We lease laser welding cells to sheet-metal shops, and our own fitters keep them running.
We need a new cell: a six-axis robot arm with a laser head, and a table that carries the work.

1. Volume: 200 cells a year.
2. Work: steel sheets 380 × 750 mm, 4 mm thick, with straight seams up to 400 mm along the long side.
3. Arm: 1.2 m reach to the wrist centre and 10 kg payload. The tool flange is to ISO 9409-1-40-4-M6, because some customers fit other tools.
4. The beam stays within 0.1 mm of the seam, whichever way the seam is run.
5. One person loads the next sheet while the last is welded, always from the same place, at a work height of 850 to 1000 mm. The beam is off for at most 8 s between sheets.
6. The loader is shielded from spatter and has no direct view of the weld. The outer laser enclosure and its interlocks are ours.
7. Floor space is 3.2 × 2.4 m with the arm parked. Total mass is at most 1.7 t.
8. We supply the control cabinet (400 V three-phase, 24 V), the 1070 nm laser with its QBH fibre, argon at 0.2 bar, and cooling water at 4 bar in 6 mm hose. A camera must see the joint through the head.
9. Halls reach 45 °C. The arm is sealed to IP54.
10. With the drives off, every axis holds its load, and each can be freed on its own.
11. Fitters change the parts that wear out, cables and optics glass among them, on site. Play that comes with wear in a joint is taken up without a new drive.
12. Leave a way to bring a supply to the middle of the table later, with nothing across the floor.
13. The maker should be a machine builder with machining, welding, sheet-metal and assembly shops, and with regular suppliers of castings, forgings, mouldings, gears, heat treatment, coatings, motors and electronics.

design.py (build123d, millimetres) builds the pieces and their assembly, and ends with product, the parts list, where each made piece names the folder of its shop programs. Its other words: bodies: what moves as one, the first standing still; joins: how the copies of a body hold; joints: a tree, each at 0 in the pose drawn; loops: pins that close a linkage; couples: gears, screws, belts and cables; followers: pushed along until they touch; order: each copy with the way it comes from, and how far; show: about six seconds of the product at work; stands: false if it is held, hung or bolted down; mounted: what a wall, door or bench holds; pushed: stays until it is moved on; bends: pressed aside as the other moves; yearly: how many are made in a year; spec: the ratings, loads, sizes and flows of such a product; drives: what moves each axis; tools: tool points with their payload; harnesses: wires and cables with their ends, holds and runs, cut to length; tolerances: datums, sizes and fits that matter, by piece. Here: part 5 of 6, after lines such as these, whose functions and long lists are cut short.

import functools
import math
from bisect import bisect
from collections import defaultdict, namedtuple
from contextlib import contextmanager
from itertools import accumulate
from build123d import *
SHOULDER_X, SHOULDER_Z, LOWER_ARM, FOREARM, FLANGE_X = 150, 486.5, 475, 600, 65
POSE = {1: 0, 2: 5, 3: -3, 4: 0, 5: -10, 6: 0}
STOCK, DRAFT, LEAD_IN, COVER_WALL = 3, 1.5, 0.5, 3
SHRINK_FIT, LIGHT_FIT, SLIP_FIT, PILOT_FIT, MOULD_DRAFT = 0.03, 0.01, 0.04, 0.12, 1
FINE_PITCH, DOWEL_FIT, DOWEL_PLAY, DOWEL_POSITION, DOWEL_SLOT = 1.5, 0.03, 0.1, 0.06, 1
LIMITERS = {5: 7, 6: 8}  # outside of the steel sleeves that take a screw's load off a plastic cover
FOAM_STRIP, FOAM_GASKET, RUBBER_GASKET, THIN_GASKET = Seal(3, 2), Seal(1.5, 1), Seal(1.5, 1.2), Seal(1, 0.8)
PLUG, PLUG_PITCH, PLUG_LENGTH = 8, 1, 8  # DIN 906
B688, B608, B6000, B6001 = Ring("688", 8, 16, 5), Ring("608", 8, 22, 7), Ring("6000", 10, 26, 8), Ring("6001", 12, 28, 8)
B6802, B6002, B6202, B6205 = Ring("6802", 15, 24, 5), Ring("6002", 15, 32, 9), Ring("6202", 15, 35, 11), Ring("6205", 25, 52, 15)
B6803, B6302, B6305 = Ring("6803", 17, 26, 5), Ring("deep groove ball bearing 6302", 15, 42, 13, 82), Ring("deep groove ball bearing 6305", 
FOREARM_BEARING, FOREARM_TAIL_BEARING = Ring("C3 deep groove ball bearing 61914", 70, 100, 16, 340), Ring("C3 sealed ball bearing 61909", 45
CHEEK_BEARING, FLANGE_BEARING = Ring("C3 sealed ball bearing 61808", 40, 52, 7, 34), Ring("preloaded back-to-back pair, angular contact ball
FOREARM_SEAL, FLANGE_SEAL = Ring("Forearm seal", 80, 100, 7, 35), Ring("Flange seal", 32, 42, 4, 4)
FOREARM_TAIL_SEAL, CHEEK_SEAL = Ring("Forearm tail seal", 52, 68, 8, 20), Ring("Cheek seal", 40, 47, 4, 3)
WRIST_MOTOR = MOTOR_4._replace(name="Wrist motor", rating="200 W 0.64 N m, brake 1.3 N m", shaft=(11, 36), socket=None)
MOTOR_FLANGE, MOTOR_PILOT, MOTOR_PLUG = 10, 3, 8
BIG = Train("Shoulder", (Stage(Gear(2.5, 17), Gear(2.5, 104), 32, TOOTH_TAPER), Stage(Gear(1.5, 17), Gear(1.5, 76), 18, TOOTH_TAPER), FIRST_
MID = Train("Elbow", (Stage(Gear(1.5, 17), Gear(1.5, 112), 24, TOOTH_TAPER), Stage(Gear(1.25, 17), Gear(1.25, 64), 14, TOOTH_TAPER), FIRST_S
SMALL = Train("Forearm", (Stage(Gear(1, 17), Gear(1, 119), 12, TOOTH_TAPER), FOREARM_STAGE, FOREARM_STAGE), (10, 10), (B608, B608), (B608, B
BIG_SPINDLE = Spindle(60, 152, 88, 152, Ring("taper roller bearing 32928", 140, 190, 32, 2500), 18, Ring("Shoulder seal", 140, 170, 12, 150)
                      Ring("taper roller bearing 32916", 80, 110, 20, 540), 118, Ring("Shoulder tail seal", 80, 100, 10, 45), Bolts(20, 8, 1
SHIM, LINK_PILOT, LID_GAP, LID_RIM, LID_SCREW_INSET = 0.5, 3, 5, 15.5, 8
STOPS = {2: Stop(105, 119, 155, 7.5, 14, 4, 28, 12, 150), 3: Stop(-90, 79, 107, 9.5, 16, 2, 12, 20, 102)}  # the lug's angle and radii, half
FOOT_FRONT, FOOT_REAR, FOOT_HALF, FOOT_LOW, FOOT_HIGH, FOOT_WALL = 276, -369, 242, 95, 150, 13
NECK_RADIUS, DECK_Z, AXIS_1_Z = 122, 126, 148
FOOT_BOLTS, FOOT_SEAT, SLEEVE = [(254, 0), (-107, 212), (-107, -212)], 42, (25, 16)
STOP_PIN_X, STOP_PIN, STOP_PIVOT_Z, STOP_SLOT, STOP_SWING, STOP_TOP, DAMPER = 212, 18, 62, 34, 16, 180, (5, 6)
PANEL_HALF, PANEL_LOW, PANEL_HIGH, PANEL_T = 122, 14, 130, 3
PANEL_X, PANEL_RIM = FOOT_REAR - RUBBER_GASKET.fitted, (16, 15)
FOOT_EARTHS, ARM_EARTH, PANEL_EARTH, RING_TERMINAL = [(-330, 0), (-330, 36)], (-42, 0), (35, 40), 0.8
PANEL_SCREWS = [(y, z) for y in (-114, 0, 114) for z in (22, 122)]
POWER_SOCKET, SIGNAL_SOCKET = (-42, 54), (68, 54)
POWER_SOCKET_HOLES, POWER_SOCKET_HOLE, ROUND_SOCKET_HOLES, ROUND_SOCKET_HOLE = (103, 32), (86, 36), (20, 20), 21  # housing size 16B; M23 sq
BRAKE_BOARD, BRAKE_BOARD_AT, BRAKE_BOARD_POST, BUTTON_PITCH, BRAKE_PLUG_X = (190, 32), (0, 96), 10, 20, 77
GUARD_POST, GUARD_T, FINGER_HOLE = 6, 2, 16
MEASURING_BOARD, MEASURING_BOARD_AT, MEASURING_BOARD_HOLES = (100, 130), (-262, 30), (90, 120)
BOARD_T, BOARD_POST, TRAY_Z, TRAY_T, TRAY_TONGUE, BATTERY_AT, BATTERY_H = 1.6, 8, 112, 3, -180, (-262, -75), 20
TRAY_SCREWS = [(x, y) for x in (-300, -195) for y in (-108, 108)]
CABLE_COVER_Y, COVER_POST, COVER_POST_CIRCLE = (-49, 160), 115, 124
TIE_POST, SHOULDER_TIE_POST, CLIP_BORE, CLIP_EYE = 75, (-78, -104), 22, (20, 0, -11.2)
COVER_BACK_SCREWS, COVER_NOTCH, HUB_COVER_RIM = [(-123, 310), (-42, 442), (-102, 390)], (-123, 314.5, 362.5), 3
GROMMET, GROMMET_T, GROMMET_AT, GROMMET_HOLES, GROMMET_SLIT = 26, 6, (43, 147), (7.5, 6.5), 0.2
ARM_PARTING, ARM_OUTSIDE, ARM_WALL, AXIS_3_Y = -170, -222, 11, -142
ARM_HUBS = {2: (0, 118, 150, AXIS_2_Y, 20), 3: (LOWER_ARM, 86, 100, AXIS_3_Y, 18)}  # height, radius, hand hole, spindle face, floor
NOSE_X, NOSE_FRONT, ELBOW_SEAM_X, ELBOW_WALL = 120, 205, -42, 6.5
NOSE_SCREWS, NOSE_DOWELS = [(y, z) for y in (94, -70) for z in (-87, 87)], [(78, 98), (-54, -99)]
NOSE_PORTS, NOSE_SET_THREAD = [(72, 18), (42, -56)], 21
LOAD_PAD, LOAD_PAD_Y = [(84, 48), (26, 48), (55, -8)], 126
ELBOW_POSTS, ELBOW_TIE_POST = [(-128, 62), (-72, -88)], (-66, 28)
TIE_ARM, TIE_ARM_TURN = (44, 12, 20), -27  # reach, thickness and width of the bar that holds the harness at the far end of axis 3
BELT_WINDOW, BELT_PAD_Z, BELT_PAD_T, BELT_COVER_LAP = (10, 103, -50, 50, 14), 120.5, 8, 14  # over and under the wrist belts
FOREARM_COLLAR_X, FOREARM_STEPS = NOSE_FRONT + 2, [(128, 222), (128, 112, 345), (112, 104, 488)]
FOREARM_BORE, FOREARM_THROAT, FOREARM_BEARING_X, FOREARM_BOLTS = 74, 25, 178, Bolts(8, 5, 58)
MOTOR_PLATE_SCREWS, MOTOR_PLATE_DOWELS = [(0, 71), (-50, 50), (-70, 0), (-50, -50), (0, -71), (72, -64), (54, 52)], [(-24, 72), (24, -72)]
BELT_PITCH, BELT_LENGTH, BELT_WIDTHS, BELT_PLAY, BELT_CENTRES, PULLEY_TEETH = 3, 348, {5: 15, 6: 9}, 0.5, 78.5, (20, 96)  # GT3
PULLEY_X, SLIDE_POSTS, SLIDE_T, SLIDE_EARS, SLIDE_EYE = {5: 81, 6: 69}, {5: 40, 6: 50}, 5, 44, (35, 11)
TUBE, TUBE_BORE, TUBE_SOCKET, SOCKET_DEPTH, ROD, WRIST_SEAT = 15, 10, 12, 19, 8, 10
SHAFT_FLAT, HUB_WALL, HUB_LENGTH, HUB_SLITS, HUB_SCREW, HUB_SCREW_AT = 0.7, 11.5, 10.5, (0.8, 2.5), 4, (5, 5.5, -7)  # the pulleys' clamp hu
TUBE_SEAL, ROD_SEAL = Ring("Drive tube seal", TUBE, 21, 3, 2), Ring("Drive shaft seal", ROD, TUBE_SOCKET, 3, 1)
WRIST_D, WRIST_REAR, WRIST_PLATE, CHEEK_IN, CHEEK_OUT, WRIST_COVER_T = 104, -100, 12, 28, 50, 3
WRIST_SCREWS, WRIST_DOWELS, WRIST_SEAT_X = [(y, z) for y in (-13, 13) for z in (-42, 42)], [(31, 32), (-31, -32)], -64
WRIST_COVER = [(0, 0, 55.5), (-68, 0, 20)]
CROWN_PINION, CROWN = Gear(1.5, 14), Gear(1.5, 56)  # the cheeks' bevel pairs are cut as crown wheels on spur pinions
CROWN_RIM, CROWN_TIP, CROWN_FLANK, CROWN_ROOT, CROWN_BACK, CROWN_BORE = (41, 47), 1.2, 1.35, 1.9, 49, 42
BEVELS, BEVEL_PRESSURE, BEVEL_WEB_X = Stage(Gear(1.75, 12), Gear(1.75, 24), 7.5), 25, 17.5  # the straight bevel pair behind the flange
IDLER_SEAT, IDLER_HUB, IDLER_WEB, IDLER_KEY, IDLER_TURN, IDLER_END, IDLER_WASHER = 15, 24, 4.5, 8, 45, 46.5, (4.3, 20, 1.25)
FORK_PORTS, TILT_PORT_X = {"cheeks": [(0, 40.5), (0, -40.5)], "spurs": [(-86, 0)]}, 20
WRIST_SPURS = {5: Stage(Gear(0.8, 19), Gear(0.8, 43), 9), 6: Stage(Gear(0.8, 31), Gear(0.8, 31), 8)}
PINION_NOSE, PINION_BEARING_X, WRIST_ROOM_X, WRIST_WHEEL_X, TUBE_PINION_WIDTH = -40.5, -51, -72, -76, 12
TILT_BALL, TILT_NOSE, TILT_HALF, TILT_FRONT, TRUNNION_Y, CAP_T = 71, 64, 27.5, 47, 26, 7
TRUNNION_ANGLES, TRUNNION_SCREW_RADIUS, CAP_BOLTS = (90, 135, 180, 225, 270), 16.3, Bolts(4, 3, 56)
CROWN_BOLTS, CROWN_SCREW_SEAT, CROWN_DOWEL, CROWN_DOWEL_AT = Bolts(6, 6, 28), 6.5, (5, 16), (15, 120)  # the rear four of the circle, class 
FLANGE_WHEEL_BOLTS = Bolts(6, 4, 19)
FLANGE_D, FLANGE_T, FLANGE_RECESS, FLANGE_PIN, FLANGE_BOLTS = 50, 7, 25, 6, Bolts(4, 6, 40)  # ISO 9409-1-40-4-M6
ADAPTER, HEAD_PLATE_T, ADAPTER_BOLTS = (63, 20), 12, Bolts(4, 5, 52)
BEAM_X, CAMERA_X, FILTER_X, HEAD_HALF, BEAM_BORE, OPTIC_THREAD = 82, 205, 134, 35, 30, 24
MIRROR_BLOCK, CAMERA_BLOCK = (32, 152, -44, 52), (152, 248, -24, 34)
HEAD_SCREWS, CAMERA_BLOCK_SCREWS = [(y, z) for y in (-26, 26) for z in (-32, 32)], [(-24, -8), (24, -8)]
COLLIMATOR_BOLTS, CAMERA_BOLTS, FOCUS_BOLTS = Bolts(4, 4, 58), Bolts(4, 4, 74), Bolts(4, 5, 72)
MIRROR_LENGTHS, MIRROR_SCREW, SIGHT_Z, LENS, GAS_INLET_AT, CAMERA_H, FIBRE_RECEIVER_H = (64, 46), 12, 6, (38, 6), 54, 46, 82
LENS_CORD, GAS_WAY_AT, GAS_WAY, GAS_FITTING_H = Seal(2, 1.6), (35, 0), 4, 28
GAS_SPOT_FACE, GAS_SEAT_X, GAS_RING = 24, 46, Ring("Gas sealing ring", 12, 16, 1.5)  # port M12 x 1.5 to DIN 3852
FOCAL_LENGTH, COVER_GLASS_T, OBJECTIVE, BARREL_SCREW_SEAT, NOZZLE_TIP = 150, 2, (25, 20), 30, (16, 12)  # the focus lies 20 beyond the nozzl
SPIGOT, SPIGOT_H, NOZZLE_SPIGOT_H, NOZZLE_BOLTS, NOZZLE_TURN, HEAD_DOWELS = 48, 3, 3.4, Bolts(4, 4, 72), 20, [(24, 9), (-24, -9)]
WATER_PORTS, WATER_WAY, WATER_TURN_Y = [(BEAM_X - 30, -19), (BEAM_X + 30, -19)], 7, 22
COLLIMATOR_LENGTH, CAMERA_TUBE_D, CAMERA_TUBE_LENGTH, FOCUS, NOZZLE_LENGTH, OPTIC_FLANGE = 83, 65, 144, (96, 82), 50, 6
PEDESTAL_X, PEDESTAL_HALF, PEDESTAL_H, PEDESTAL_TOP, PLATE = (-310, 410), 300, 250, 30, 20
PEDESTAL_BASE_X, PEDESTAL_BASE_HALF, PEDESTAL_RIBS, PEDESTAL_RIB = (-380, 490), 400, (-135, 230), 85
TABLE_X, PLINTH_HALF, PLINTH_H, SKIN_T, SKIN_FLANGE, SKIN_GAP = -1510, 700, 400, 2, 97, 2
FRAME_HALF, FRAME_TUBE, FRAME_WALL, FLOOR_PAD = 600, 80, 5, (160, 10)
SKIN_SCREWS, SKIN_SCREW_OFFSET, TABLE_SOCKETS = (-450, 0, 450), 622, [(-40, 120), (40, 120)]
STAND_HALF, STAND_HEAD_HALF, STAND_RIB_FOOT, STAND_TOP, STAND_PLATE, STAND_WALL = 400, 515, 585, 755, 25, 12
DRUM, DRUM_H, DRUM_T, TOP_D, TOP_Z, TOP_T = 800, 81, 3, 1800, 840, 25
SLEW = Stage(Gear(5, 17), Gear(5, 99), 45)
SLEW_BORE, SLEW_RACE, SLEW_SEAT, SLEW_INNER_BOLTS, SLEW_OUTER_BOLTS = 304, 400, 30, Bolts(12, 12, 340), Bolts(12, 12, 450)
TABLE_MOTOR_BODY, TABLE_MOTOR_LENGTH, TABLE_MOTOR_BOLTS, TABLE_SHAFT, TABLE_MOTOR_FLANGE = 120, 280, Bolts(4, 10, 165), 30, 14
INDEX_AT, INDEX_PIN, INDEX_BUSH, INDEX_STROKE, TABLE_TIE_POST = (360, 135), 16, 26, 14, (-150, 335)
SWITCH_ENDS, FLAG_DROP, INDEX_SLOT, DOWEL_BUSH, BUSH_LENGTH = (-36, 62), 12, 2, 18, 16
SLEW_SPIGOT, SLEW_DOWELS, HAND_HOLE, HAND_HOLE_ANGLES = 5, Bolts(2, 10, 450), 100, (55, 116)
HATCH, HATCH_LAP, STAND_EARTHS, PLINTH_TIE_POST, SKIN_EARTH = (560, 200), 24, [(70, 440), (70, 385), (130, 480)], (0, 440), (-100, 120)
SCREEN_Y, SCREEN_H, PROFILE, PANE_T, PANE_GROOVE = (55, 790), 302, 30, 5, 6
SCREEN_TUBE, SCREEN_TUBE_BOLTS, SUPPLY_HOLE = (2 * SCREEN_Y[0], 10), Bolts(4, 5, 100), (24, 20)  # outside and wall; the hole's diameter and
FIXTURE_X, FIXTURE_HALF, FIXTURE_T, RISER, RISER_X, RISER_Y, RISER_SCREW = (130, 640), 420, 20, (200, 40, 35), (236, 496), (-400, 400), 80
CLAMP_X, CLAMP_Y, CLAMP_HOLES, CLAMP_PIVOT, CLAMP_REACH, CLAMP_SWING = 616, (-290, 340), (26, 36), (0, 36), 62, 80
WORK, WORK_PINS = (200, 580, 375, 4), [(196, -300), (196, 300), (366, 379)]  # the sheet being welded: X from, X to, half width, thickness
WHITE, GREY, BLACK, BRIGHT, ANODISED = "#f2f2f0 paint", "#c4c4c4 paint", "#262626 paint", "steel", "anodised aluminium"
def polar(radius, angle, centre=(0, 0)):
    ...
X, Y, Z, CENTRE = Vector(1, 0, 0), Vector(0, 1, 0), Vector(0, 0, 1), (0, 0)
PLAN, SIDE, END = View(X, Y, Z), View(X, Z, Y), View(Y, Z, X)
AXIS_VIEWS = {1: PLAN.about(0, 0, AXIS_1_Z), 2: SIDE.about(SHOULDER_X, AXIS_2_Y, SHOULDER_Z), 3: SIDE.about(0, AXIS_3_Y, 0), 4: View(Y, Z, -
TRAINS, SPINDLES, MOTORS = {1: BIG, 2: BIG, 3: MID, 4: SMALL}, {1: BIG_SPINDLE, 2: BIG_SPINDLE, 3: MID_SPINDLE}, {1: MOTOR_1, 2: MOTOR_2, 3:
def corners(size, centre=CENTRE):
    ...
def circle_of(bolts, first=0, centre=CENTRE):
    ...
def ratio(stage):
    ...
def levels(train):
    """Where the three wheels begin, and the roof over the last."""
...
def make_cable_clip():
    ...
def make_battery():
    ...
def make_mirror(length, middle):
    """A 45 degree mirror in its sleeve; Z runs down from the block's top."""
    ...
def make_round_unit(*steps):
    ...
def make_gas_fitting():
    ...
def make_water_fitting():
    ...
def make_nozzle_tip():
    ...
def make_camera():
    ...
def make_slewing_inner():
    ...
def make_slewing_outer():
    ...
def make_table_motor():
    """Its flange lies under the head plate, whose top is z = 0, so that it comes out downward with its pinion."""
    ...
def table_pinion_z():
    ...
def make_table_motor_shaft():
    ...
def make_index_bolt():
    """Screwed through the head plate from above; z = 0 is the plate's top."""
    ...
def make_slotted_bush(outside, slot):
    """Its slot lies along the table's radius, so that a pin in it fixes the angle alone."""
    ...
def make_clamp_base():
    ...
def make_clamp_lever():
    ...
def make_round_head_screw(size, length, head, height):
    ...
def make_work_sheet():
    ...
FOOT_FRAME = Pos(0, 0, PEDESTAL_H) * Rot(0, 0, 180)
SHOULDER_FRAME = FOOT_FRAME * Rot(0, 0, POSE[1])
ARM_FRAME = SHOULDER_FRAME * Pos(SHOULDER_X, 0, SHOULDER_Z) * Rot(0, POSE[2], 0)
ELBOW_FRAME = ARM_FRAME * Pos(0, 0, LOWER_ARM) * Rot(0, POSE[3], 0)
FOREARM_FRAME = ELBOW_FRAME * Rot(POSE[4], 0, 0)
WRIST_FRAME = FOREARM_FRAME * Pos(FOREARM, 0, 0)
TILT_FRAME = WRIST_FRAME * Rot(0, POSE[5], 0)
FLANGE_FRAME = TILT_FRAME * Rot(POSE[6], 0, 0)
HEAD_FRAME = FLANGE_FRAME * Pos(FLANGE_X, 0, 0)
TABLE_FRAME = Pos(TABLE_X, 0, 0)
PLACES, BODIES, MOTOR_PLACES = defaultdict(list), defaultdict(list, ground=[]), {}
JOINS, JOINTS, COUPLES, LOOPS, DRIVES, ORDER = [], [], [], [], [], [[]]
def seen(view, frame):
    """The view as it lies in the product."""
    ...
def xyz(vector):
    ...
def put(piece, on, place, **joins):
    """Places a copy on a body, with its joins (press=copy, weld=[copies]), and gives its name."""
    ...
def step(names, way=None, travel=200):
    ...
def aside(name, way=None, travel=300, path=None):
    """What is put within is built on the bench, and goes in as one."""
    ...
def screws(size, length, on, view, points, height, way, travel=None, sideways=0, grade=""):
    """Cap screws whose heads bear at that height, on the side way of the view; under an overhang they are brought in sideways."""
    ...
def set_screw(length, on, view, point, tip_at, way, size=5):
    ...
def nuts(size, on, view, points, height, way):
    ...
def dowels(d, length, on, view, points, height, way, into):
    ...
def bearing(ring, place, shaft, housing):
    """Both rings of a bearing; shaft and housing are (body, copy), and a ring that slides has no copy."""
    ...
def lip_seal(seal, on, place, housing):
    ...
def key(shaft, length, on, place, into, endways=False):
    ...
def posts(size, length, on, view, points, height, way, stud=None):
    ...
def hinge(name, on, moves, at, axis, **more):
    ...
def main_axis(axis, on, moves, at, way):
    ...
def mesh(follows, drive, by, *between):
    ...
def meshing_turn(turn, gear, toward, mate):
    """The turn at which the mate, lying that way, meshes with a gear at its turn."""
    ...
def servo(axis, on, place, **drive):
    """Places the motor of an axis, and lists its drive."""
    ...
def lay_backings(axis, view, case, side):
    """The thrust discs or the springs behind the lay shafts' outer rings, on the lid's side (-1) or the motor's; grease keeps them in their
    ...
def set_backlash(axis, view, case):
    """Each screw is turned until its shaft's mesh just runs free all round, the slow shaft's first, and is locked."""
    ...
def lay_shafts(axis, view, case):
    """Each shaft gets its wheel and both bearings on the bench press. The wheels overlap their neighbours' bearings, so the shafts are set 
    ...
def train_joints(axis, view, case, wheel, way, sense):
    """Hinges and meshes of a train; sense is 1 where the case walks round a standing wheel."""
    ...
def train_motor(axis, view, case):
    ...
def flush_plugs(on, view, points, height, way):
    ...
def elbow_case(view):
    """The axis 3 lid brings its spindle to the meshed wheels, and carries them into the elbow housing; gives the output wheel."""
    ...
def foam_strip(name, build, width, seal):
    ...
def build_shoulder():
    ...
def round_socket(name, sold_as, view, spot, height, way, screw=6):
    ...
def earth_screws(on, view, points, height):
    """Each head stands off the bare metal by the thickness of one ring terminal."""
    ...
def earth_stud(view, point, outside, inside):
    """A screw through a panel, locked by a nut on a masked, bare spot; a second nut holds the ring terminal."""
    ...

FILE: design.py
def build_foot():
    plan, end, on = seen(PLAN, FOOT_FRAME), seen(END, FOOT_FRAME), "ground"
    with aside("foot", -Z):
        foot = step(put("Foot", on, FOOT_FRAME))
        step(put("Stop damper", on, plan.seat((STOP_PIN_X, 0), FOOT_LOW - DAMPER[1]), glue=foot), Z)
        step(put("Stop pin", "stop pin", plan.seat((STOP_PIN_X, 0), STOP_PIVOT_Z)), Z)
        dowels(8, 36, on, end, [(0, STOP_PIVOT_Z)], STOP_PIN_X - 18, 1, foot)
    hinge("stop pin", on, "stop pin", plan.at((STOP_PIN_X, 0), STOP_PIVOT_Z), end.n, range=[-STOP_SWING, STOP_SWING], holds_by=["Stop damper-1", "Stop pin-1"])
    screws(8, 35, on, plan, circle_of(BIG_SPINDLE.link_bolts), DECK_Z, -1, 200)
    under = TRAY_Z - TRAY_T
    with aside("board bracket", -Z):
        step(put("Board bracket", on, plan.seat(CENTRE, under)))
        posts(3, BOARD_POST, on, plan, corners(MEASURING_BOARD_HOLES, MEASURING_BOARD_AT), under, -1)
        step(put("Measuring board", on, plan.seat(MEASURING_BOARD_AT, under - BOARD_POST, -1)), -Z)
        screws(3, 6, on, plan, corners(MEASURING_BOARD_HOLES, MEASURING_BOARD_AT), under - BOARD_POST - BOARD_T, -1)
        step(put(bought("Backup battery", "lithium backup battery pack 7.2 V with lead and protection", make_battery, material="PA6", finish="black plastic", grams=50), on, plan.seat(BATTERY_AT, under, -1)), -Z)
        screws(3, 6, on, plan, battery_screws(), under - 3, -1)
        posts(6, TIE_POST, on, plan, [(TRAY_TONGUE, 0)], under, -1)
        nuts(6, on, plan, [(TRAY_TONGUE, 0)], TRAY_Z, 1)
    screws(5, 12, on, plan, TRAY_SCREWS, under, -1, 160)
    earth_screws(on, plan, FOOT_EARTHS, TRAY_Z)
    step(put("Connector plate gasket", on, end.seat(CENTRE, FOOT_REAR - RUBBER_GASKET.free)), -end.n)
    outside, fixing = PANEL_X - PANEL_T, brake_board_posts()
    with aside("connector plate", -end.n):
        step(put("Connector plate", on, end.seat(CENTRE, outside)))
        socket = bought("Motor power socket", "heavy-duty bulkhead connector size 16B, 500 V 6 kV, 40 poles 16 A and leading PE", make_power_socket, material="aluminium", finish="grey paint", grams=230)
        step(put(socket, on, end.seat(POWER_SOCKET, outside, -1)), -end.n)
        screws(4, 12, on, end, corners(POWER_SOCKET_HOLES, POWER_SOCKET), outside - 4, -1)
        nuts(4, on, end, corners(POWER_SOCKET_HOLES, POWER_SOCKET), PANEL_X, 1)
        round_socket("Signal socket", "M23 flange receptacle, 12 poles", end, SIGNAL_SOCKET, outside, -1)
        earth_stud(end, PANEL_EARTH, outside, PANEL_X)
        posts(3, BRAKE_BOARD_POST, on, end, fixing, PANEL_X, 1, 0)
        posts(3, GUARD_POST, on, end, fixing[:4], outside, -1, 6)
        screws(3, 6, on, end, fixing[4:], outside, -1)
        step(put("Brake release board", on, end.seat(BRAKE_BOARD_AT, PANEL_X + BRAKE_BOARD_POST + BOARD_T, -1, 180)), end.n)
        screws(3, 6, on, end, fixing, PANEL_X + BRAKE_BOARD_POST + BOARD_T, 1)
        cap = bought("Button cap", "self-adhesive silicone button cap 13 mm", make_button_cap, material="silicone", finish="black rubber")
        step([put(cap, on, end.seat(p, outside, -1), glue="Connector plate-1") for p in button_spots()], -end.n)
        step(put("Button guard", on, end.seat(CENTRE, outside - GUARD_POST - GUARD_T)), -end.n)
        screws(3, 6, on, end, fixing[:4], outside - GUARD_POST - GUARD_T, -1)
    screws(5, 12, on, end, PANEL_SCREWS, outside, -1)


def link_screws(axis):
    screws(8, 30 if axis == 2 else 25, "lower arm", seen(SIDE, ARM_FRAME), circle_of(SPINDLES[axis].link_bolts, 0, (0, ARM_HUBS[axis][0])), hub_floor(axis), -1, 160)


def build_elbow():
    view = seen(AXIS_VIEWS[3], ELBOW_FRAME)
    main_axis(3, "lower arm", "elbow", view.at(CENTRE, MID.floor), view.n)
    train_joints(3, view, "elbow", elbow_case(view), view.n, 1)
    for spot in LOAD_PAD:  # blanked until a load is fitted
        set_screw(10, "elbow", seen(SIDE, ELBOW_FRAME), spot, LOAD_PAD_Y - 10.5, 1, 8)
    train_motor(3, view, "elbow")
    posts(6, COVER_POST, "elbow", view, ELBOW_POSTS, MID.top, 1)
    posts(6, TIE_POST, "elbow", view, [ELBOW_TIE_POST], MID.top, 1)
    step(put("Harness arm", "elbow", Plane(view.at(ELBOW_TIE_POST, MID.top + TIE_POST + TIE_ARM[2] / 2), view.n, view.at(polar(1, TIE_ARM_TURN), 0) - view.origin).location), view.n, 30)
    screws(6, 30, "elbow", view, [ELBOW_TIE_POST], MID.top + TIE_POST + TIE_ARM[2], 1)


def build_flange():
    """The rear outer shim sets the bevel wheel's depth; the other two are picked 0.02 over size, so that cap and wheel clamp the rings."""
    end, still, rear = seen(END, FLANGE_FRAME), seen(END, TILT_FRAME), flange_rear()
    flange = step(put("Tool flange", "flange", end.seat(CENTRE, 0)))
    dowels(FLANGE_PIN, 10, "flange", end, [(0, FLANGE_BOLTS.circle / 2)], FLANGE_X - 6, 1, flange)
    with aside("flange cap", -end.n):
        cap = step(put("Flange cap", "tilt", still.seat(CENTRE, TILT_FRONT)))
        step(lip_seal(FLANGE_SEAL, "tilt", still.seat(CENTRE, TILT_FRONT + CAP_T - 0.5, -1), cap), end.n)
    step(put("Flange outer shim", "tilt", still.seat(CENTRE, TILT_FRONT - SHIM)), -end.n)
    for x in (rear + SHIM + FLANGE_BEARING.width, rear + SHIM):
        step(bearing(FLANGE_BEARING, end.seat(CENTRE, x), ("flange", flange), ("tilt", "Tilt housing-1")), -end.n)
    step([put("Flange outer shim", "tilt", still.seat(CENTRE, rear)), put("Flange inner shim", "flange", end.seat(CENTRE, rear))], -end.n)
    step(put("Flange bevel wheel", "flange", end.seat(CENTRE, 0)), -end.n)
    screws(FLANGE_WHEEL_BOLTS.size, 18, "flange", end, circle_of(FLANGE_WHEEL_BOLTS), BEVEL_WEB_X, -1)


def cheek_bearing(pin, way):
    side = seen(SIDE, WRIST_FRAME)
    step(bearing(CHEEK_BEARING, side.seat(CENTRE, way * cheek_bearing_y()[0], way), ("tilt", pin), ("forearm", "Wrist fork-1")), -side.n * way)


def build_idler():
    """Bevel pinion, trunnion and crown wheel go in as one cartridge, each gear at the depth that its shim gives."""
    side, place = seen(SIDE, TILT_FRAME), seen(SIDE, TILT_FRAME).seat(CENTRE, 0, -1, IDLER_TURN)
    idler = step(put("Idler shaft", "idler", place))
    step(bearing(B608, side.seat(CENTRE, -B608.width / 2), ("idler", idler), ("tilt", "Tilt housing-1")), side.n)
    with aside("trunnion", -side.n):
        trunnion = step(put("Trunnion", "tilt", side.seat(CENTRE, 0, -1)))
        cheek_bearing(trunnion, -1)
        step(put("Bevel pinion shim", "tilt", side.seat(CENTRE, -TRUNNION_Y - B6803.width, -1)), side.n)
        step(bearing(B6803, side.seat(CENTRE, -TRUNNION_Y, -1), ("idler", idler), ("tilt", trunnion)), side.n)
    step(put("Idler crown shim", "idler", place * Pos(0, 0, idler_shoulder())), -side.n)
    key(IDLER_SEAT, IDLER_KEY, "idler", place * Pos(0, 0, IDLER_END - 1 - IDLER_KEY / 2), idler, endways=True)
    step(put("Idler crown wheel", "idler crown", side.seat(CENTRE, -crown_y(), turn=IDLER_TURN)), -side.n)
    washer = bought("Idler end washer", "wide washer {} x {} x {}".format(*IDLER_WASHER), make_ring, *IDLER_WASHER, material="steel", finish="zinc steel")
    step(put(washer, "idler", place * Pos(0, 0, IDLER_END)), -side.n)
    cover_screws(4, 10, "idler", side, [CENTRE], -IDLER_END - IDLER_WASHER[2], -1)
    return idler


def wrist_gears(plate, fork):
    """Rod, tube and pinion shafts get their gears and bearings on the bench press, and are set into mesh in a nest."""
    end, long_end, back = seen(END, WRIST_FRAME), seen(END, FOREARM_FRAME), -seen(END, WRIST_FRAME).n
    posed = {axis: sense * POSE[5] * CROWN.teeth / CROWN_PINION.teeth for axis, sense in ((5, 1), (6, -1))}
    turns = {axis: meshing_turn(posed[axis], WRIST_SPURS[axis].wheel, toward, WRIST_SPURS[axis].pinion) for axis, toward in ((5, 180), (6, 0))}
    rod, start = step(put("Axis 6 drive shaft", "drive shaft 6", long_end.seat(CENTRE, 0, turn=turns[6]))), WRIST_WHEEL_X - WRIST_SPURS[6].width
    key(ROD, 10, "drive shaft 6", end.seat(CENTRE, start + 6, turn=turns[6]), rod)
    step(put("Drive shaft pinion", "drive shaft 6", end.seat(CENTRE, start, turn=turns[6]), press=rod), end.n)
    step(bearing(B688, end.seat(CENTRE, WRIST_ROOM_X), ("drive shaft 6", rod), fork), end.n)
    step(put("Wrist thrust washer", "drive shaft 6", end.seat(CENTRE, start, -1)), back, 600)
    with aside("drive shaft 5", back, 600):
        tube = step(put("Axis 5 drive tube", "drive shaft 5", long_end.seat(CENTRE, 0)))
        step(lip_seal(ROD_SEAL, "drive shaft 5", end.seat(CENTRE, WRIST_REAR - SOCKET_DEPTH), tube), end.n)
        step(bearing(B6802, end.seat(CENTRE, WRIST_REAR - B6802.width), ("drive shaft 5", tube), plate), end.n)
        step(put("Tube pinion", "drive shaft 5", end.seat(CENTRE, WRIST_REAR, turn=turns[5]), press=tube), end.n)
    for axis, spot, wheel_seat in zip((5, 6), wrist_pinions(), ((WRIST_REAR + 2, 1), (WRIST_WHEEL_X, -1))):
        on = f"wrist pinion {axis}"
        with aside(on, end.u * math.copysign(1, spot[0]), 60):
            shaft = step(put("Wrist pinion shaft", on, end.seat(spot, 0, turn=posed[axis])))
            step(bearing(B6001, end.seat(spot, PINION_BEARING_X - B6001.width), (on, shaft), fork), back)
            key(WRIST_SEAT, 6, on, end.seat(spot, WRIST_WHEEL_X - 6, turn=posed[axis]), shaft)
            step(put(f"Axis {axis} wrist wheel", on, end.seat(spot, *wheel_seat, posed[axis]), press=shaft), back)
            step(bearing(B608, end.seat(spot, WRIST_REAR - B608.width), (on, shaft), plate), back)
        hinge(on, "forearm", on, end.at(spot, WRIST_WHEEL_X), end.n)
        hinge(f"drive shaft {axis}", "forearm", f"drive shaft {axis}", long_end.at(CENTRE, FOREARM / 2), end.n)


def build_wrist_shafts():
    """The plate takes up the meshed shafts, and carries them into the fork. Both are warmed to 60 C, so that the outer rings drop in."""
    end = seen(END, WRIST_FRAME)
    fork = step(put("Wrist fork", "forearm", WRIST_FRAME))
    dowels(5, 28, "forearm", end, WRIST_DOWELS, WRIST_REAR + 8, -1, fork)
    with aside("wrist plate", -end.n):
        plate = step(put("Wrist plate", "forearm", WRIST_FRAME))
        step(lip_seal(TUBE_SEAL, "forearm", end.seat(CENTRE, WRIST_REAR - WRIST_PLATE + 1), plate), -end.n)
        with aside("wrist gears", end.n, 600):
            wrist_gears(("forearm", plate), ("forearm", fork))


def build_wrist():
    side, tilted, end, fork = seen(SIDE, WRIST_FRAME), seen(SIDE, TILT_FRAME), seen(END, TILT_FRAME), "Wrist fork-1"
    main_axis(5, "forearm", "tilt", side.origin, side.n)
    main_axis(6, "tilt", "flange", end.at(CENTRE, TILT_FRONT), end.n)
    step(put("Tilt housing", "tilt", TILT_FRAME), side.u)
    for way in (1, -1):
        step(lip_seal(CHEEK_SEAL, "forearm", side.seat(CENTRE, way * CHEEK_IN, way), fork), side.n * way)
        step(put("Cheek shim", "forearm", side.seat(CENTRE, way * cheek_bearing_y()[0], -way)), side.n * way)
    with aside("tilt crown wheel", side.n):  # hub, idler and flange bring their bearings, whose seats are warmed to take them
        hub = step(put("Tilt crown hub", "tilt", tilted.seat(CENTRE, 0)))
        step(put("Tilt crown wheel", "tilt", tilted.seat(CENTRE, crown_y(), -1), press=hub), side.n)
        cheek_bearing(hub, 1)
        dowels(*CROWN_DOWEL, "tilt", tilted, crown_dowels(), TRUNNION_Y + CROWN_DOWEL[1] / 2, -1, hub)
    screws(CROWN_BOLTS.size, 25, "tilt", tilted, crown_screws(), CROWN_BACK - CROWN_SCREW_SEAT, 1, grade=" 12.9")
    with aside("idler", -side.n):
        idler = build_idler()
    screws(3, 20, "tilt", tilted, trunnion_screws(), -trunnion_back(), -1)
    with aside("flange", end.n):
        build_flange()
    screws(3, 12, "tilt", end, circle_of(CAP_BOLTS, 45), TILT_FRONT + CAP_T, 1)
    for way in (1, -1):
        step(put("Wrist cover gasket", "forearm", side.seat(CENTRE, way * CHEEK_OUT, way)), side.n * way)
        step(put("Wrist cover", "forearm", side.seat(CENTRE, way * (CHEEK_OUT + THIN_GASKET.fitted), way)), side.n * way)
        screws(3, 10, "forearm", side, wrist_cover_screws(), way * (CHEEK_OUT + THIN_GASKET.fitted + WRIST_COVER_T), way)
        for ports, radius in zip(FORK_PORTS.values(), (WRIST_COVER[0][2] + 1, WRIST_D / 2)):
            flush_plugs("forearm", seen(PLAN, WRIST_FRAME), ports, way * radius, way)
        flush_plugs("tilt", seen(PLAN, TILT_FRAME), [(TILT_PORT_X, 0)], way * (TILT_NOSE / 2 - 0.5), way)
    # Idler and crown wheel are shrunk and keyed together, and turn with axis 6 in the tilt housing and with axes 5 and 6 in the fork.
    hinge("idler", "tilt", "idler", side.origin, side.n)
    hinge("idler crown", "forearm", "idler crown", side.at(CENTRE, -crown_y()), side.n)
    LOOPS.append({"between": ["idler", "idler crown"], "at": xyz(tilted.at(polar(IDLER_SEAT / 2, IDLER_TURN), 1 + IDLER_KEY / 2 - IDLER_END)), "axis": xyz(side.n)})
    mesh("idler", "axis 6", ratio(BEVELS), idler, "Flange bevel wheel-1")
    for axis, drive, sense, crown, pinion in ((5, "axis 5", 1, "Tilt crown wheel-1", "Tube pinion-1"), (6, "idler crown", -1, "Idler crown wheel-1", "Drive shaft pinion-1")):
        mesh(f"wrist pinion {axis}", drive, sense * CROWN.teeth / CROWN_PINION.teeth, f"Wrist pinion shaft-{axis - 4}", crown)
        mesh(f"drive shaft {axis}", f"wrist pinion {axis}", -ratio(WRIST_SPURS[axis]), pinion, f"Axis {axis} wrist wheel-1")


def build_belt_drive(axis):
    end, on, shaft = seen(END, ELBOW_FRAME), f"drive shaft {axis}", "Axis 5 drive tube" if axis == 5 else "Axis 6 drive shaft"
    spot, slide = (0, slide_ears(axis)[0][1]), NOSE_FRONT - SMALL.top - SLIDE_POSTS[axis]
    with aside(f"pulley {axis}", -end.n):
        place = PLACES[shaft][0] * Pos(0, 0, PULLEY_X[axis])
        pulley = step(put(f"Axis {axis} pulley", on, place, clamp=f"{shaft}-1"))
        screws(HUB_SCREW, 18, on, seen(END, place), [hub_screw(axis)], HUB_SCREW_AT[2], -1)
        if axis == 5:
            step(bearing(B608, end.seat(CENTRE, PULLEY_X[5]), ("drive shaft 6", []), (on, pulley)), -end.n)
    width = BELT_WIDTHS[axis]
    belt = bought(f"Toothed belt {width}", f"toothed belt GT3 {BELT_LENGTH}-3MGT-{width}", make_belt, width, material="rubber CR", finish="black rubber", grams=width)
    belt = step(put(belt, "elbow", end.seat(CENTRE, PULLEY_X[axis] + BELT_PLAY / 2, turn=math.copysign(90, spot[1]))), -end.n)
    posts(6, SLIDE_POSTS[axis], "elbow", end, slide_ears(axis), NOSE_FRONT - SMALL.top, -1)
    with aside(f"motor {axis}", path=[end.v * math.copysign(4.5, -spot[1]), end.n * -200]):
        _, rotor = servo(axis, "elbow", end.seat(spot, slide - SLIDE_T, -1), **{"with": f"axis {axis - 1}"})  # motor 6 turns with axis 4 too
        step(put("Motor slide", "elbow", end.seat(spot, slide, -1, 180 * (axis == 6))), end.n)
        screws(4, 14, "elbow", end, motor_screws(WRIST_MOTOR, spot), slide - SLIDE_T - MOTOR_FLANGE, -1, 140)
        small = bought(f"Motor pulley {width}", f"flanged timing pulley 3MGT, {PULLEY_TEETH[0]} teeth, for a {width} mm belt", make_motor_pulley, pulley_width(axis), material="steel", finish=BRIGHT)
        small = step(put(small, f"rotor {axis}", end.seat(spot, PULLEY_X[axis]), press=rotor), end.n)
    screws(6, 14, "elbow", end, slide_ears(axis), slide - SLIDE_T, -1, 160)
    hinge(f"rotor {axis}", "elbow", f"rotor {axis}", end.at(spot, slide), end.n)
    COUPLES.append({"follows": f"rotor {axis}", "drive": on, "between": [small, pulley], "belt": belt})


def build_forearm():
    view, end, turning = seen(AXIS_VIEWS[4], ELBOW_FRAME), seen(END, ELBOW_FRAME), seen(END, FOREARM_FRAME)
    tube, wheel_at = ("forearm", "Forearm-1"), levels(SMALL)[0]
    main_axis(4, "elbow", "forearm", end.at(CENTRE, FOREARM_BEARING_X), end.n)
    wheel = step(put("Forearm output wheel", "forearm", view.seat(CENTRE, wheel_at), press=tube[1]))
    lay_shafts(4, view, "elbow")
    step(put("Forearm spacer", "forearm", view.seat(CENTRE, wheel_at, -1)), end.n)
    with aside("nose", end.n):
        nose = step(put("Elbow nose", "elbow", ELBOW_FRAME))
        step(bearing(FOREARM_BEARING, end.seat(CENTRE, FOREARM_BEARING_X), tube, ("elbow", nose)), view.n)
        step(lip_seal(FOREARM_SEAL, "elbow", view.seat(CENTRE, 0), nose), end.n)
        dowels(6, 20, "elbow", end, MOTOR_PLATE_DOWELS + NOSE_DOWELS, NOSE_X + 10, -1, nose)
        lay_backings(4, view, "elbow", -1)
    with aside("forearm tube", end.n):
        step(put("Forearm", "forearm", turning.seat(CENTRE, 0)))
        step(put("Forearm wear sleeve", "forearm", turning.seat(CENTRE, FOREARM_COLLAR_X, -1), press=tube[1]), view.n)
        step(bearing(B6002, end.seat(CENTRE, NOSE_X - FOREARM_TAIL_BEARING.width), ("drive shaft 5", []), tube), view.n)
    screws(FOREARM_BOLTS.size, 14, "forearm", turning, circle_of(FOREARM_BOLTS, -15), NOSE_FRONT - wheel_at - SMALL.stages[0].width / 2, -1)
    step(put("Forearm tail sleeve", "forearm", turning.seat(CENTRE, NOSE_X), press=tube[1]), view.n)
    train_joints(4, view, "elbow", wheel, end.n, -1)
    with aside("motor plate", view.n):
        plate = step(put("Motor plate", "elbow", ELBOW_FRAME))
        step(bearing(FOREARM_TAIL_BEARING, end.seat(CENTRE, NOSE_X, -1), tube, ("elbow", plate)), end.n)
        step(lip_seal(FOREARM_TAIL_SEAL, "elbow", end.seat(CENTRE, NOSE_X + 0.5), plate), end.n)
        lay_backings(4, view, "elbow", 1)
    screws(5, 25, "elbow", view, MOTOR_PLATE_SCREWS, SMALL.top, 1)
    set_backlash(4, view, "elbow")
    # Motor plate, motor 4, wrist plate, tilt crown hub, trunnion and flange cap are bedded in liquid sealant. The gears of axes 4 to 6 run in EP gear grease NLGI 0,
    # metered in to two thirds of each room: the air left takes up its swelling, at 0.2 bar when 40 K warm. Sealant and grease aren't drawn
    flush_plugs("elbow", view, NOSE_PORTS, 0, -1)
    with aside("wrist", end.n, 600):
        build_wrist_shafts()
    screws(6, 60, "forearm", seen(END, WRIST_FRAME), WRIST_SCREWS, WRIST_SEAT_X, 1, 220)
    build_wrist()
    build_belt_drive(5)
    build_belt_drive(6)
    train_motor(4, view, "elbow")


def clip_harness():
    clip = bought("Cable clip", f"rubber-lined P-clip DIN 3016 {CLIP_BORE} x 15", make_cable_clip, material="steel", finish="zinc steel", grams=16)
    for on, view, spot, height, way, turn in (("ground", seen(PLAN, FOOT_FRAME), (TRAY_TONGUE, 0), TRAY_Z - TRAY_T - TIE_POST, -1, 90),
                                              ("shoulder", seen(AXIS_VIEWS[2], SHOULDER_FRAME), SHOULDER_TIE_POST, BIG.top + 3 + TIE_POST, 1, 135)):
        step(put(clip, on, view.seat(spot, height, way, turn)), view.n * way)
        screws(6, 12, on, view, [spot], height + 2 * way, way)


def build_covers():
    side, elbow, arm = seen(SIDE, SHOULDER_FRAME), seen(SIDE, ELBOW_FRAME), seen(SIDE, ARM_FRAME)
    with aside("cable cover", side.n, 350):
        cover, wall = step(put("Cable cover", "shoulder", SHOULDER_FRAME)), seen(grommet_view(), SHOULDER_FRAME)
        step(put("Lead grommet", "shoulder", wall.seat(CENTRE, -(GROMMET_T + COVER_WALL) / 2), glue=cover), wall.n, 20)
    sleeved_screws(6, COVER_WALL, "shoulder", seen(AXIS_VIEWS[2], SHOULDER_FRAME), cover_posts(), BIG.top + COVER_POST, 1)
    step(put("Cable cover back", "shoulder", SHOULDER_FRAME), -side.n)
    tapping = bought("Tapping screw", "TAPPING 2.9x9.5", make_round_head_screw, 2.9, 9.5, 5.6, 2.2)
    step([put(tapping, "shoulder", side.seat(p, CABLE_COVER_Y[0] - COVER_WALL, -1)) for p in COVER_BACK_SCREWS], -side.n)
    for axis, hub in ((2, "Shoulder hub"), (3, "Elbow hub")):
        middle = (0, ARM_HUBS[axis][0])
        step(put(f"{hub} gasket", "lower arm", arm.seat(middle, ARM_OUTSIDE, -1)), -arm.n)
        step(put(f"{hub} cover", "lower arm", arm.seat(middle, ARM_OUTSIDE - FOAM_GASKET.fitted, -1)), -arm.n)
        sleeved_screws(5, HUB_COVER_RIM + FOAM_GASKET.fitted, "lower arm", arm, circle_of(hub_cover_bolts(axis), 0, middle), ARM_OUTSIDE, -1)
    step(put(foam_strip("Elbow cover seal", make_elbow_cover_seal, 5, FOAM_STRIP), "elbow", ELBOW_FRAME, glue="Elbow housing-1"), elbow.n - elbow.u)
    step(put("Elbow cover", "elbow", ELBOW_FRAME), elbow.n, 250)
    sleeved_screws(6, COVER_WALL, "elbow", elbow, ELBOW_POSTS, AXIS_3_Y + MID.top + COVER_POST, 1)
    plan = seen(PLAN, ELBOW_FRAME)
    for way in (1, -1):
        step(put("Belt cover gasket", "elbow", plan.seat(CENTRE, way * BELT_PAD_Z, way)), plan.n * way, 60)
        step(put("Belt cover", "elbow", plan.seat(CENTRE, way * (BELT_PAD_Z + THIN_GASKET.fitted), way)), plan.n * way, 60)
        cover_screws(4, 12, "elbow", plan, belt_cover_screws(), way * (BELT_PAD_Z + THIN_GASKET.fitted + COVER_WALL), way)


def sleeved_screws(size, grip, on, view, points, seat, way):
    """Screws through a plastic cover, each tightened on a steel sleeve."""
    piece = bought(f"Limiter sleeve M{size}", f"compression limiter sleeve {LIMITERS[size]} x {size + 0.3} x {grip}", make_ring, size + 0.3, LIMITERS[size], grip, material="steel", finish="zinc steel")
    step([put(piece, on, view.seat(p, seat, way)) for p in points], view.n * way, 100)
    cover_screws(size, 12, on, view, points, seat + way * grip, way)


def cover_screws(size, length, on, view, points, height, way):
    """Locked by a patch on the thread, since liquid thread lock cracks ABS."""
    piece = bought(f"Cover screw M{size}x{length}, nylon patch", f"ISO7380 M{size}x{length}", make_round_head_screw, size, length, {4: 7.6, 5: 9.5, 6: 10.5}[size], 0.55 * size)
    step([put(piece, on, view.seat(p, height, way)) for p in points], view.n * way, 100)


def build_arm():
    across, along = seen(SIDE, ARM_FRAME).n, seen(END, ELBOW_FRAME)
    build_shoulder()
    build_foot()
    with aside("lower arm", -across):
        arm = step(put("Lower arm", "lower arm", ARM_FRAME))
        for axis, stop in STOPS.items():
            step(put(f"Axis {axis} damper", "lower arm", seen(hub_view(axis), ARM_FRAME).seat(CENTRE, stop.seat, turn=stop.angle), glue=arm), across)
    link_screws(2)
    earth_screws("lower arm", seen(SIDE, ARM_FRAME), [ARM_EARTH], hub_floor(2))
    with aside("elbow", across):
        build_elbow()
    link_screws(3)
    with aside("forearm", along.n):
        build_forearm()
    screws(8, 30, "elbow", along, NOSE_SCREWS, NOSE_X + 13, 1, 100)
    clip_harness()
    build_covers()


# ================================================================ Building the head, the pedestal and the table


def threaded_unit(name, sold_as, size, pitch, *steps, **words):
    """A round bought unit whose first step is its thread."""
    return bought(name, sold_as, make_round_unit, *steps, threads=[thread(size, (0, 0, steps[1][-1]), (0, 0, steps[0]), True, pitch)], **words)


def build_camera_tube(place):
    (d, length), up = OBJECTIVE, seen(PLAN, place).n
    objective = bought("Camera objective", f"achromat, focal length {FOCAL_LENGTH}, with 1070 nm blocking filter in a {d} mm cell", make_dowel, d, length, material="aluminium", finish="black paint", grams=22)
    with aside("camera tube", up):
        step(put("Camera tube", "flange", place))
        step(put(objective, "flange", place), -up)
        set_screw(20, "flange", seen(SIDE, place), (0, 0.7 * length), -d / 2, -1)

def build_focus(barrel):
    view, on, nozzle, cord = seen(PLAN, barrel), "flange", barrel * Pos(0, 0, FOCUS[1]), LENS_CORD.free
    ring = bought("Optics O-ring", f"ORING {LENS[0] - 2 * cord}x{cord}", make_o_ring, LENS[0] - 2 * cord, cord)
    with aside("focus barrel", view.n):
        step(put("Focus barrel", on, barrel))
        lens = bought("Focusing lens", f"fused silica focusing lens {LENS[0]} mm, focal length {FOCAL_LENGTH}", make_dowel, *LENS, material="glass", finish="clear", grams=15)
        step(put(lens, on, view.seat(CENTRE, lens_seat(), -1)), -view.n)
        step(put(ring, on, view.seat(CENTRE, LENS_CORD.fitted / 2 - SPIGOT_H)), -view.n)
        port, inlet, sizes = seen(END, barrel), (0, GAS_INLET_AT), GAS_RING[1:4]
        step(put(bought(GAS_RING.name, "sealing ring DIN 7603 A {} x {} x {}".format(*sizes), make_ring, *sizes, material="aluminium", finish="aluminium"), on, port.seat(inlet, GAS_SEAT_X)), view.u)
        jet = bought("Shield gas fitting", f"push-in gas fitting M12 x {FINE_PITCH}", make_gas_fitting, material="brass", finish="nickel", grams=35, threads=[thread(GAS_RING.bore, (0, 0, 0), (0, 0, -9), True, FINE_PITCH)])
        step(put(jet, on, port.seat(inlet, GAS_SEAT_X + GAS_RING.width)), view.u)
    screws(FOCUS_BOLTS.size, 40, on, view, circle_of(FOCUS_BOLTS, 45), BARREL_SCREW_SEAT, 1, 120)
    with aside("nozzle", view.n):
        step(put("Nozzle", on, nozzle))
        size, length = NOZZLE_TIP
        copper = bought("Nozzle tip", f"nickel-plated copper nozzle tip M{size} x 1, bore 10", make_nozzle_tip, material="copper", finish="nickel", grams=55, threads=[thread(size, (0, 0, 0), (0, 0, -7), True, 1)])
        step(put(copper, on, nozzle * Pos(0, 0, NOZZLE_LENGTH - length)), view.n)
        step(put(bought("Cover glass", f"coated fused silica cover glass {LENS[0]} x {COVER_GLASS_T}", make_dowel, LENS[0], COVER_GLASS_T, material="glass", finish="clear", grams=5), on, nozzle * Pos(0, 0, -COVER_GLASS_T)), -view.n)
        step(put(ring, on, view.seat(CENTRE, glass_roof() + LENS_CORD.fitted / 2)), -view.n)
    screws(NOZZLE_BOLTS.size, 14, on, view, circle_of(NOZZLE_BOLTS, NOZZLE_TURN), FOCUS[1] + OPTIC_FLANGE, 1)


def build_head():
    end, plan, side, on = seen(END, HEAD_FRAME), seen(PLAN, HEAD_FRAME), seen(SIDE, HEAD_FRAME), "flange"
    (_, _, low, high), beam, sight, deck = MIRROR_BLOCK, (BEAM_X, 0), (CAMERA_X, 0), CAMERA_BLOCK[3]
    with aside("tool adapter", end.n):
        dowels(4, 28, on, end, HEAD_DOWELS, ADAPTER[1] - 8, 1, step(put("Tool adapter", on, end.seat(CENTRE, 0))))
    screws(6, 16, on, end, circle_of(FLANGE_BOLTS, 45), 10, 1)
    step(put("Head plate", on, HEAD_FRAME), end.n)
    screws(5, 12, on, end, circle_of(ADAPTER_BOLTS), ADAPTER[1] + HEAD_PLATE_T - 8, 1)
    with aside("welding head", end.n):
        step(put("Mirror block", on, HEAD_FRAME))
        flush_plugs(on, end, [water_plug()], MIRROR_BLOCK[0] + 0.5, -1)
        water = bought("Water fitting", f"push-in water fitting M{PLUG} x {PLUG_PITCH} for a 6 mm hose", make_water_fitting, material="stainless steel 304", finish=BRIGHT, grams=10, threads=[thread(PLUG, (0, 0, 0), (0, 0, -6), True, PLUG_PITCH)])
        step([put(water, on, side.seat(p, -HEAD_HALF, -1)) for p in WATER_PORTS], -side.n)
        step(put("Camera block", on, HEAD_FRAME), end.n)
        screws(5, 60, on, end, CAMERA_BLOCK_SCREWS, CAMERA_BLOCK[0] + 50, 1, 140)
        for spot, top, length, mirror, turn, tube, bolts in ((beam, high, MIRROR_LENGTHS[0], "Beam splitter", 0, "Collimator tube", COLLIMATOR_BOLTS), (sight, deck, MIRROR_LENGTHS[1], "Camera mirror", 180, "Camera tube", CAMERA_BOLTS)):
            piece = bought(mirror, f"mounted {mirror.lower()} 45 degrees, 30 mm sleeve", make_mirror, length, top - SIGHT_Z, material="aluminium", finish="black paint", grams=40)
            step(put(piece, on, plan.seat(spot, top, -1, turn)), plan.n)
            set_screw(20, on, side, (spot[0], top - MIRROR_SCREW), -BEAM_BORE / 2, -1)
            if spot == sight:
                build_camera_tube(plan.seat(spot, top))
            else:
                step(put(tube, on, plan.seat(spot, top)), plan.n)
            screws(4, 12, on, plan, circle_of(bolts, 45, spot), top + OPTIC_FLANGE, 1, 180)
        fibre = threaded_unit("Fibre receiver", "QBH fibre receiver with collimating lens", OPTIC_THREAD, FINE_PITCH, -8, (OPTIC_THREAD, 0), (34, 36), (28, 60), (32, FIBRE_RECEIVER_H), material="stainless steel 304", finish=BRIGHT, grams=260)
        step(put(fibre, on, plan.seat(beam, high + COLLIMATOR_LENGTH)), plan.n)
        breather = threaded_unit("Purge filter", "breather filter cartridge M12", 12, None, -9, (12, 0), (30, 80), (30, 20, 90), material="aluminium", finish=ANODISED, grams=70)
        step(put(breather, on, plan.seat((FILTER_X, 0), high)), plan.n)
        camera = bought("Seam camera", "industrial camera 44 x 44", make_camera, material="aluminium", finish="#6d93c8 paint", grams=150, threads=[thread(OPTIC_THREAD, (0, 0, 0), (0, 0, -8), True, FINE_PITCH)])
        step(put(camera, on, plan.seat(sight, deck + CAMERA_TUBE_LENGTH)), plan.n)
        build_focus(plan.seat(beam, low, -1))
    screws(5, 18, on, end, HEAD_SCREWS, ADAPTER[1], -1, sideways=100)


def build_pedestal():
    on = "ground"
    base = step(put("Pedestal base", on, Location()))
    webs = [step(put("Pedestal web", on, SIDE.seat((0, PLATE), y + PLATE / 2, -1), weld=base), Z) for y in (0, PLATE / 2 - PEDESTAL_HALF, PEDESTAL_HALF - PLATE / 2)]
    step([put("Pedestal rib", on, END.seat((side * PEDESTAL_HALF, PLATE), x - side * PLATE / 2, side, 90 - 90 * side), weld=[base, web]) for x in PEDESTAL_RIBS for side, web in zip((-1, 1), webs[1:])], Z)
    top = step(put("Pedestal top", on, FOOT_FRAME * Pos(0, 0, -PEDESTAL_TOP), weld=webs), Z)
    sleeve = bought("Guide sleeve", "locating sleeve 25 x 18 x 16", make_ring, 18, SLEEVE[0] + SHRINK_FIT, SLEEVE[1], 1, material="steel", finish=BRIGHT)
    step([put(sleeve, on, seen(PLAN, FOOT_FRAME).seat(p, -SLEEVE[1] / 2), press=top) for p in FOOT_BOLTS[1:]], Z)


def build_stand():
    on, sides, deck = "ground", [TABLE_FRAME * Rot(0, 0, 90 * k) for k in range(4)], frame_top() + STAND_PLATE
    pads = step([put("Floor pad", on, side * Pos(FRAME_HALF, FRAME_HALF)) for side in sides], Z)
    legs = step([put("Plinth leg", on, side * Pos(FRAME_HALF, FRAME_HALF, FLOOR_PAD[1]), weld=under) for side, under in zip(sides, pads)], Z)
    rails = [step(put("Plinth rail", on, side * SIDE.seat((FRAME_HALF, frame_top() - FRAME_TUBE / 2), FRAME_HALF - FRAME_TUBE / 2, -1), weld=[legs[k], legs[k - 1]]), Z) for k, side in enumerate(sides)]
    foot = step(put("Stand foot plate", on, TABLE_FRAME * Pos(0, 0, frame_top()), weld=rails), Z)
    walls = [step(put("Stand hatch wall" if k == 2 else "Stand wall", on, side * SIDE.seat((0, deck), STAND_WALL - STAND_HALF, -1), weld=foot), Z, 400) for k, side in enumerate(sides)]
    for y in (STAND_WALL - STAND_HALF, STAND_HALF):
        step([put("Stand rib", on, side * SIDE.seat((0, deck), y, -1), weld=[foot, walls[(k + (y > 0)) % 4]]) for k, side in enumerate(sides)], Z, 400)
    head = step(put("Stand head plate", on, TABLE_FRAME * Pos(0, 0, STAND_TOP - STAND_PLATE), weld=walls), Z)
    for piece in ("Slewing seat", "Drum"):
        step(put(piece, on, TABLE_FRAME * Pos(0, 0, STAND_TOP), weld=head), Z)


def build_table_drive():
    plan, on, spot, race = seen(PLAN, TABLE_FRAME), "ground", table_motor_spot(), STAND_TOP + SLEW_SEAT
    ring, motor, index = "four-point slewing ring 304 x 505 with outer teeth, module 5, centring bore and dowel holes", "AC servo gear motor 400 V 750 W, 110 N m at the output of its planetary gearbox, with brake and resolver", "solenoid index bolt 24 V 24 W, stroke 14, with end-position contact"
    shaft_place = plan.seat(spot, STAND_TOP, turn=meshing_turn(0, SLEW.wheel, 90, SLEW.pinion))
    with aside("table motor", -Z, 450):
        case, shaft = step([put(bought("Table motor", motor, make_table_motor, material="aluminium", finish=BLACK, grams=9500), on, plan.seat(spot, STAND_TOP)),
                            put(bought("Table motor shaft", motor, make_table_motor_shaft, material="steel", finish=BRIGHT, grams=2000), "table pinion", shaft_place)])
        key(TABLE_SHAFT, 40, "table pinion", shaft_place * Pos(0, 0, table_pinion_z() + 22), shaft)
        pinion = step(put("Table pinion", "table pinion", shaft_place * Pos(0, 0, table_pinion_z()), press=shaft), Z)
    screws(10, 30, on, plan, circle_of(TABLE_MOTOR_BOLTS, 45, spot), STAND_TOP - STAND_PLATE - TABLE_MOTOR_FLANGE, -1)
    step([put(bought("Slewing inner ring", ring, make_slewing_inner, material="steel", finish="blackened steel", grams=15000), on, plan.seat(CENTRE, race)),
          put(bought("Slewing toothed ring", ring, make_slewing_outer, material="steel", finish="blackened steel", grams=18000,
                     threads=[thread(12, (*p, SLEW.width), (*p, SLEW.width - 24)) for p in circle_of(SLEW_OUTER_BOLTS, 15)]), "table", plan.seat(CENTRE, TOP_Z - SLEW.width))], Z)
    screws(12, 50, on, plan, circle_of(SLEW_INNER_BOLTS), race + SLEW.width - 11, 1)
    hinge("table", on, "table", plan.at(CENTRE, race + SLEW.width / 2), Z, range=[0, 180])
    hinge("table pinion", on, "table pinion", plan.at(spot, STAND_TOP), Z)
    mesh("table pinion", "table", -ratio(SLEW), pinion, "Slewing toothed ring-1")
    bolt = step([put(bought("Index bolt solenoid", index, make_index_bolt, material="steel", finish="zinc steel", grams=700, threads=[thread(24, (0, 0, 0), (0, 0, -36), True, FINE_PITCH)]), on, plan.seat(polar(*INDEX_AT), STAND_TOP)),
                 put(bought("Index bolt", index, make_round_unit, 5, (30, 15), (INDEX_PIN, 80), (INDEX_PIN, INDEX_PIN - 2, 83), material="steel", finish=BRIGHT, grams=160), "index bolt", plan.seat(polar(*INDEX_AT), STAND_TOP))], Z)
    JOINTS.append({"name": "index bolt", "type": "slide", "on": on, "moves": "index bolt", "at": xyz(plan.at(polar(*INDEX_AT), STAND_TOP + 40)), "axis": xyz(Z), "range": [0, INDEX_STROKE]})
    DRIVES.extend([{"joint": "table", "by": [case, shaft], "rated": 600, "peak": 1200, "speed": 60, "brake": True}, {"joint": "index bolt", "by": bolt, "rated": 20, "peak": 40, "speed": 100}])
    switch = threaded_unit("Station switch", "inductive proximity switch M18 24 V, range 8 mm", 18, 1, SWITCH_ENDS[0], (18, SWITCH_ENDS[1]), material="brass", finish="nickel", grams=90)
    nut = bought("Lock nut M18", "thin nut M18 x 1", make_nut, 18, 24, 4, material="brass", finish="nickel", threads=[thread(18, (0, 0, 0), (0, 0, 4), pitch=1)])
    for switch_spot in switch_spots():
        step(put(switch, on, plan.seat(switch_spot, STAND_TOP)), -Z)
        locked = put(nut, on, plan.seat(switch_spot, STAND_TOP - STAND_PLATE, -1))
        ORDER[-1].append({"put": [locked], "path": [xyz(move) for move in (Z * -100, X * 80, Z * -400, X * -700)]})  # through the plinth's side and the foot plate's opening
    posts(6, COVER_POST, on, plan, [TABLE_TIE_POST], STAND_TOP - STAND_PLATE, -1)
    posts(6, COVER_POST, on, plan, [PLINTH_TIE_POST], frame_top(), -1)
    earth_screws(on, plan, STAND_EARTHS, frame_top())


def slotted_bush(name, outside, pin, play, plan, radius, angle):
    bush = bought(name, f"hardened slotted locating bush {pin} x {outside} x {BUSH_LENGTH}", make_slotted_bush, outside, pin + play, material="steel", finish=BRIGHT)
    step(put(bush, "table", plan.seat(polar(radius, angle), TOP_Z, turn=angle), press="Table top-1"), Z)


def build_screen(frame, flag):
    plan, side, end, on, top = seen(PLAN, frame), seen(SIDE, frame), seen(END, frame), "table", TOP_Z + TOP_T
    step(put("Screen rail", on, side.seat((0, top + PROFILE / 2), SCREEN_Y[0])), Z)
    step([put("Screen upright", on, plan.seat(p, top + PROFILE)) for p in screen_posts()], Z)
    screws(8, 70, on, plan, screen_posts(), TOP_Z, -1)
    step(put("Screen pane", on, end.seat((0, top), -PANE_T / 2)), Z, SCREEN_H + 20)
    step(put("Screen rail", on, side.seat((0, top + SCREEN_H - PROFILE / 2), SCREEN_Y[0])), Z)
    washer = bought("Wide washer M8", "washer ISO 7093 8.4 x 24 x 2", make_ring, 8.4, 24, 2, material="steel", finish="zinc steel")  # bridges the rail's slot
    step([put(washer, on, plan.seat(p, top + SCREEN_H)) for p in screen_posts()], Z)
    screws(8, 45, on, plan, screen_posts(), top + SCREEN_H + 2, 1)
    step(put(bought("Flag spacer", f"spacer 8.4 x 16 x {FLAG_DROP}", make_ring, 8.4, 16, FLAG_DROP, material="steel", finish="zinc steel"), on, plan.seat(flag, TOP_Z, -1)), -Z)
    screws(8, 25, on, plan, [flag], TOP_Z - FLAG_DROP, -1)  # its head is the flag that this station's switch reads
    slotted_bush("Index bush", INDEX_BUSH, INDEX_PIN, DOWEL_PLAY, plan, *INDEX_AT)


def build_fixture(frame, number):
    plan, side, end, on, top = seen(PLAN, frame), seen(SIDE, frame), seen(END, frame), "table", TOP_Z + TOP_T
    step([put("Fixture riser", on, end.seat((y, top + RISER[2] / 2), x)) for x in RISER_X for y in RISER_Y], Z)
    plate, face = step(put("Fixture plate", on, plan.seat(CENTRE, top + RISER[2])), Z), top + RISER[2] + FIXTURE_T
    screws(10, 70, on, plan, riser_screws(), face, 1)
    dowels(8, 36, on, plan, WORK_PINS, face - 26, 1, plate)
    step(put(bought("Work sheet", "steel sheet to be welded", make_work_sheet, material="steel DC01", finish=BRIGHT, prop=True), on, plan.seat(CENTRE, face), rests=plate), Z)
    for k, y in enumerate(CLAMP_Y):
        name, place, sold_as = f"clamp {2 * number + k + 1}", plan.seat((CLAMP_X, y), face), "vertical toggle clamp 1 kN, locking over centre"
        pair = step([put(bought("Toggle clamp base", sold_as, make_clamp_base, material="steel", finish="zinc steel", grams=120), on, place),
                     put(bought("Toggle clamp lever", sold_as, make_clamp_lever, material="steel", finish="zinc steel", grams=110), name, place)], Z)
        screws(6, 12, on, plan, corners(CLAMP_HOLES, (CLAMP_X, y)), face + 3, 1)
        hinge(name, on, name, side.at((CLAMP_X, face + CLAMP_PIVOT[1]), y), side.n, range=[0, CLAMP_SWING], holds_by=pair)


def build_socket_skin(frame):
    end = seen(END, frame)
    with aside("socket skin", end.n):
        step(put("Plinth socket skin", "ground", frame))
        round_socket("Table power socket", "M23 power flange receptacle 630 V, 3 poles, leading PE and 4 poles", end, TABLE_SOCKETS[0], PLINTH_HALF, 1, 8)
        round_socket("Table signal socket", "M23 flange receptacle, 19 poles", end, TABLE_SOCKETS[1], PLINTH_HALF, 1, 8)
        nuts(3, "ground", end, [p for spot in TABLE_SOCKETS for p in corners(ROUND_SOCKET_HOLES, spot)], PLINTH_HALF - SKIN_T, -1)
        earth_stud(end, SKIN_EARTH, PLINTH_HALF, PLINTH_HALF - SKIN_T)


def build_table():
    plan, stations = seen(PLAN, TABLE_FRAME), [TABLE_FRAME, TABLE_FRAME * Rot(0, 0, 180)]
    build_stand()
    build_table_drive()
    for k in (1, 2, 3, 0):
        frame = TABLE_FRAME * Rot(0, 0, 90 * k)
        if k == 1:
            build_socket_skin(frame)
        else:
            step(put("Plinth skin", "ground", frame), seen(END, frame).n)
        cover_screws(5, 8, "ground", seen(PLAN, frame), [(SKIN_SCREW_OFFSET, s) for s in SKIN_SCREWS], PLINTH_H, 1)
    wall = seen(PLAN, PLACES["Stand hatch wall"][0])
    step(put("Stand hatch", "ground", wall.seat(CENTRE, STAND_WALL)), wall.n)
    cover_screws(5, 8, "ground", wall, hatch_screws(), STAND_WALL + SKIN_T, 1)
    dowels(SLEW_DOWELS.size, 2 * BUSH_LENGTH, "table", plan, circle_of(SLEW_DOWELS, 90), TOP_Z - BUSH_LENGTH, 1, "Slewing toothed ring-1")
    with aside("table top", Z):
        step(put("Table top", "table", plan.seat(CENTRE, TOP_Z)))
        slotted_bush("Dowel bush", DOWEL_BUSH, SLEW_DOWELS.size, DOWEL_FIT, plan, SLEW_DOWELS.circle / 2, 270)
        step(put("Screen tube", "table", plan.seat(CENTRE, TOP_Z + TOP_T)), Z)
        screws(SCREEN_TUBE_BOLTS.size, 35, "table", plan, circle_of(SCREEN_TUBE_BOLTS, 45), TOP_Z, -1)
        for frame, flag in zip(stations, switch_spots()):
            build_screen(frame, flag)
    screws(12, 45, "table", plan, circle_of(SLEW_OUTER_BOLTS, 15), TOP_Z + TOP_T, 1)
    for number, frame in enumerate(stations):
        build_fixture(frame, number)
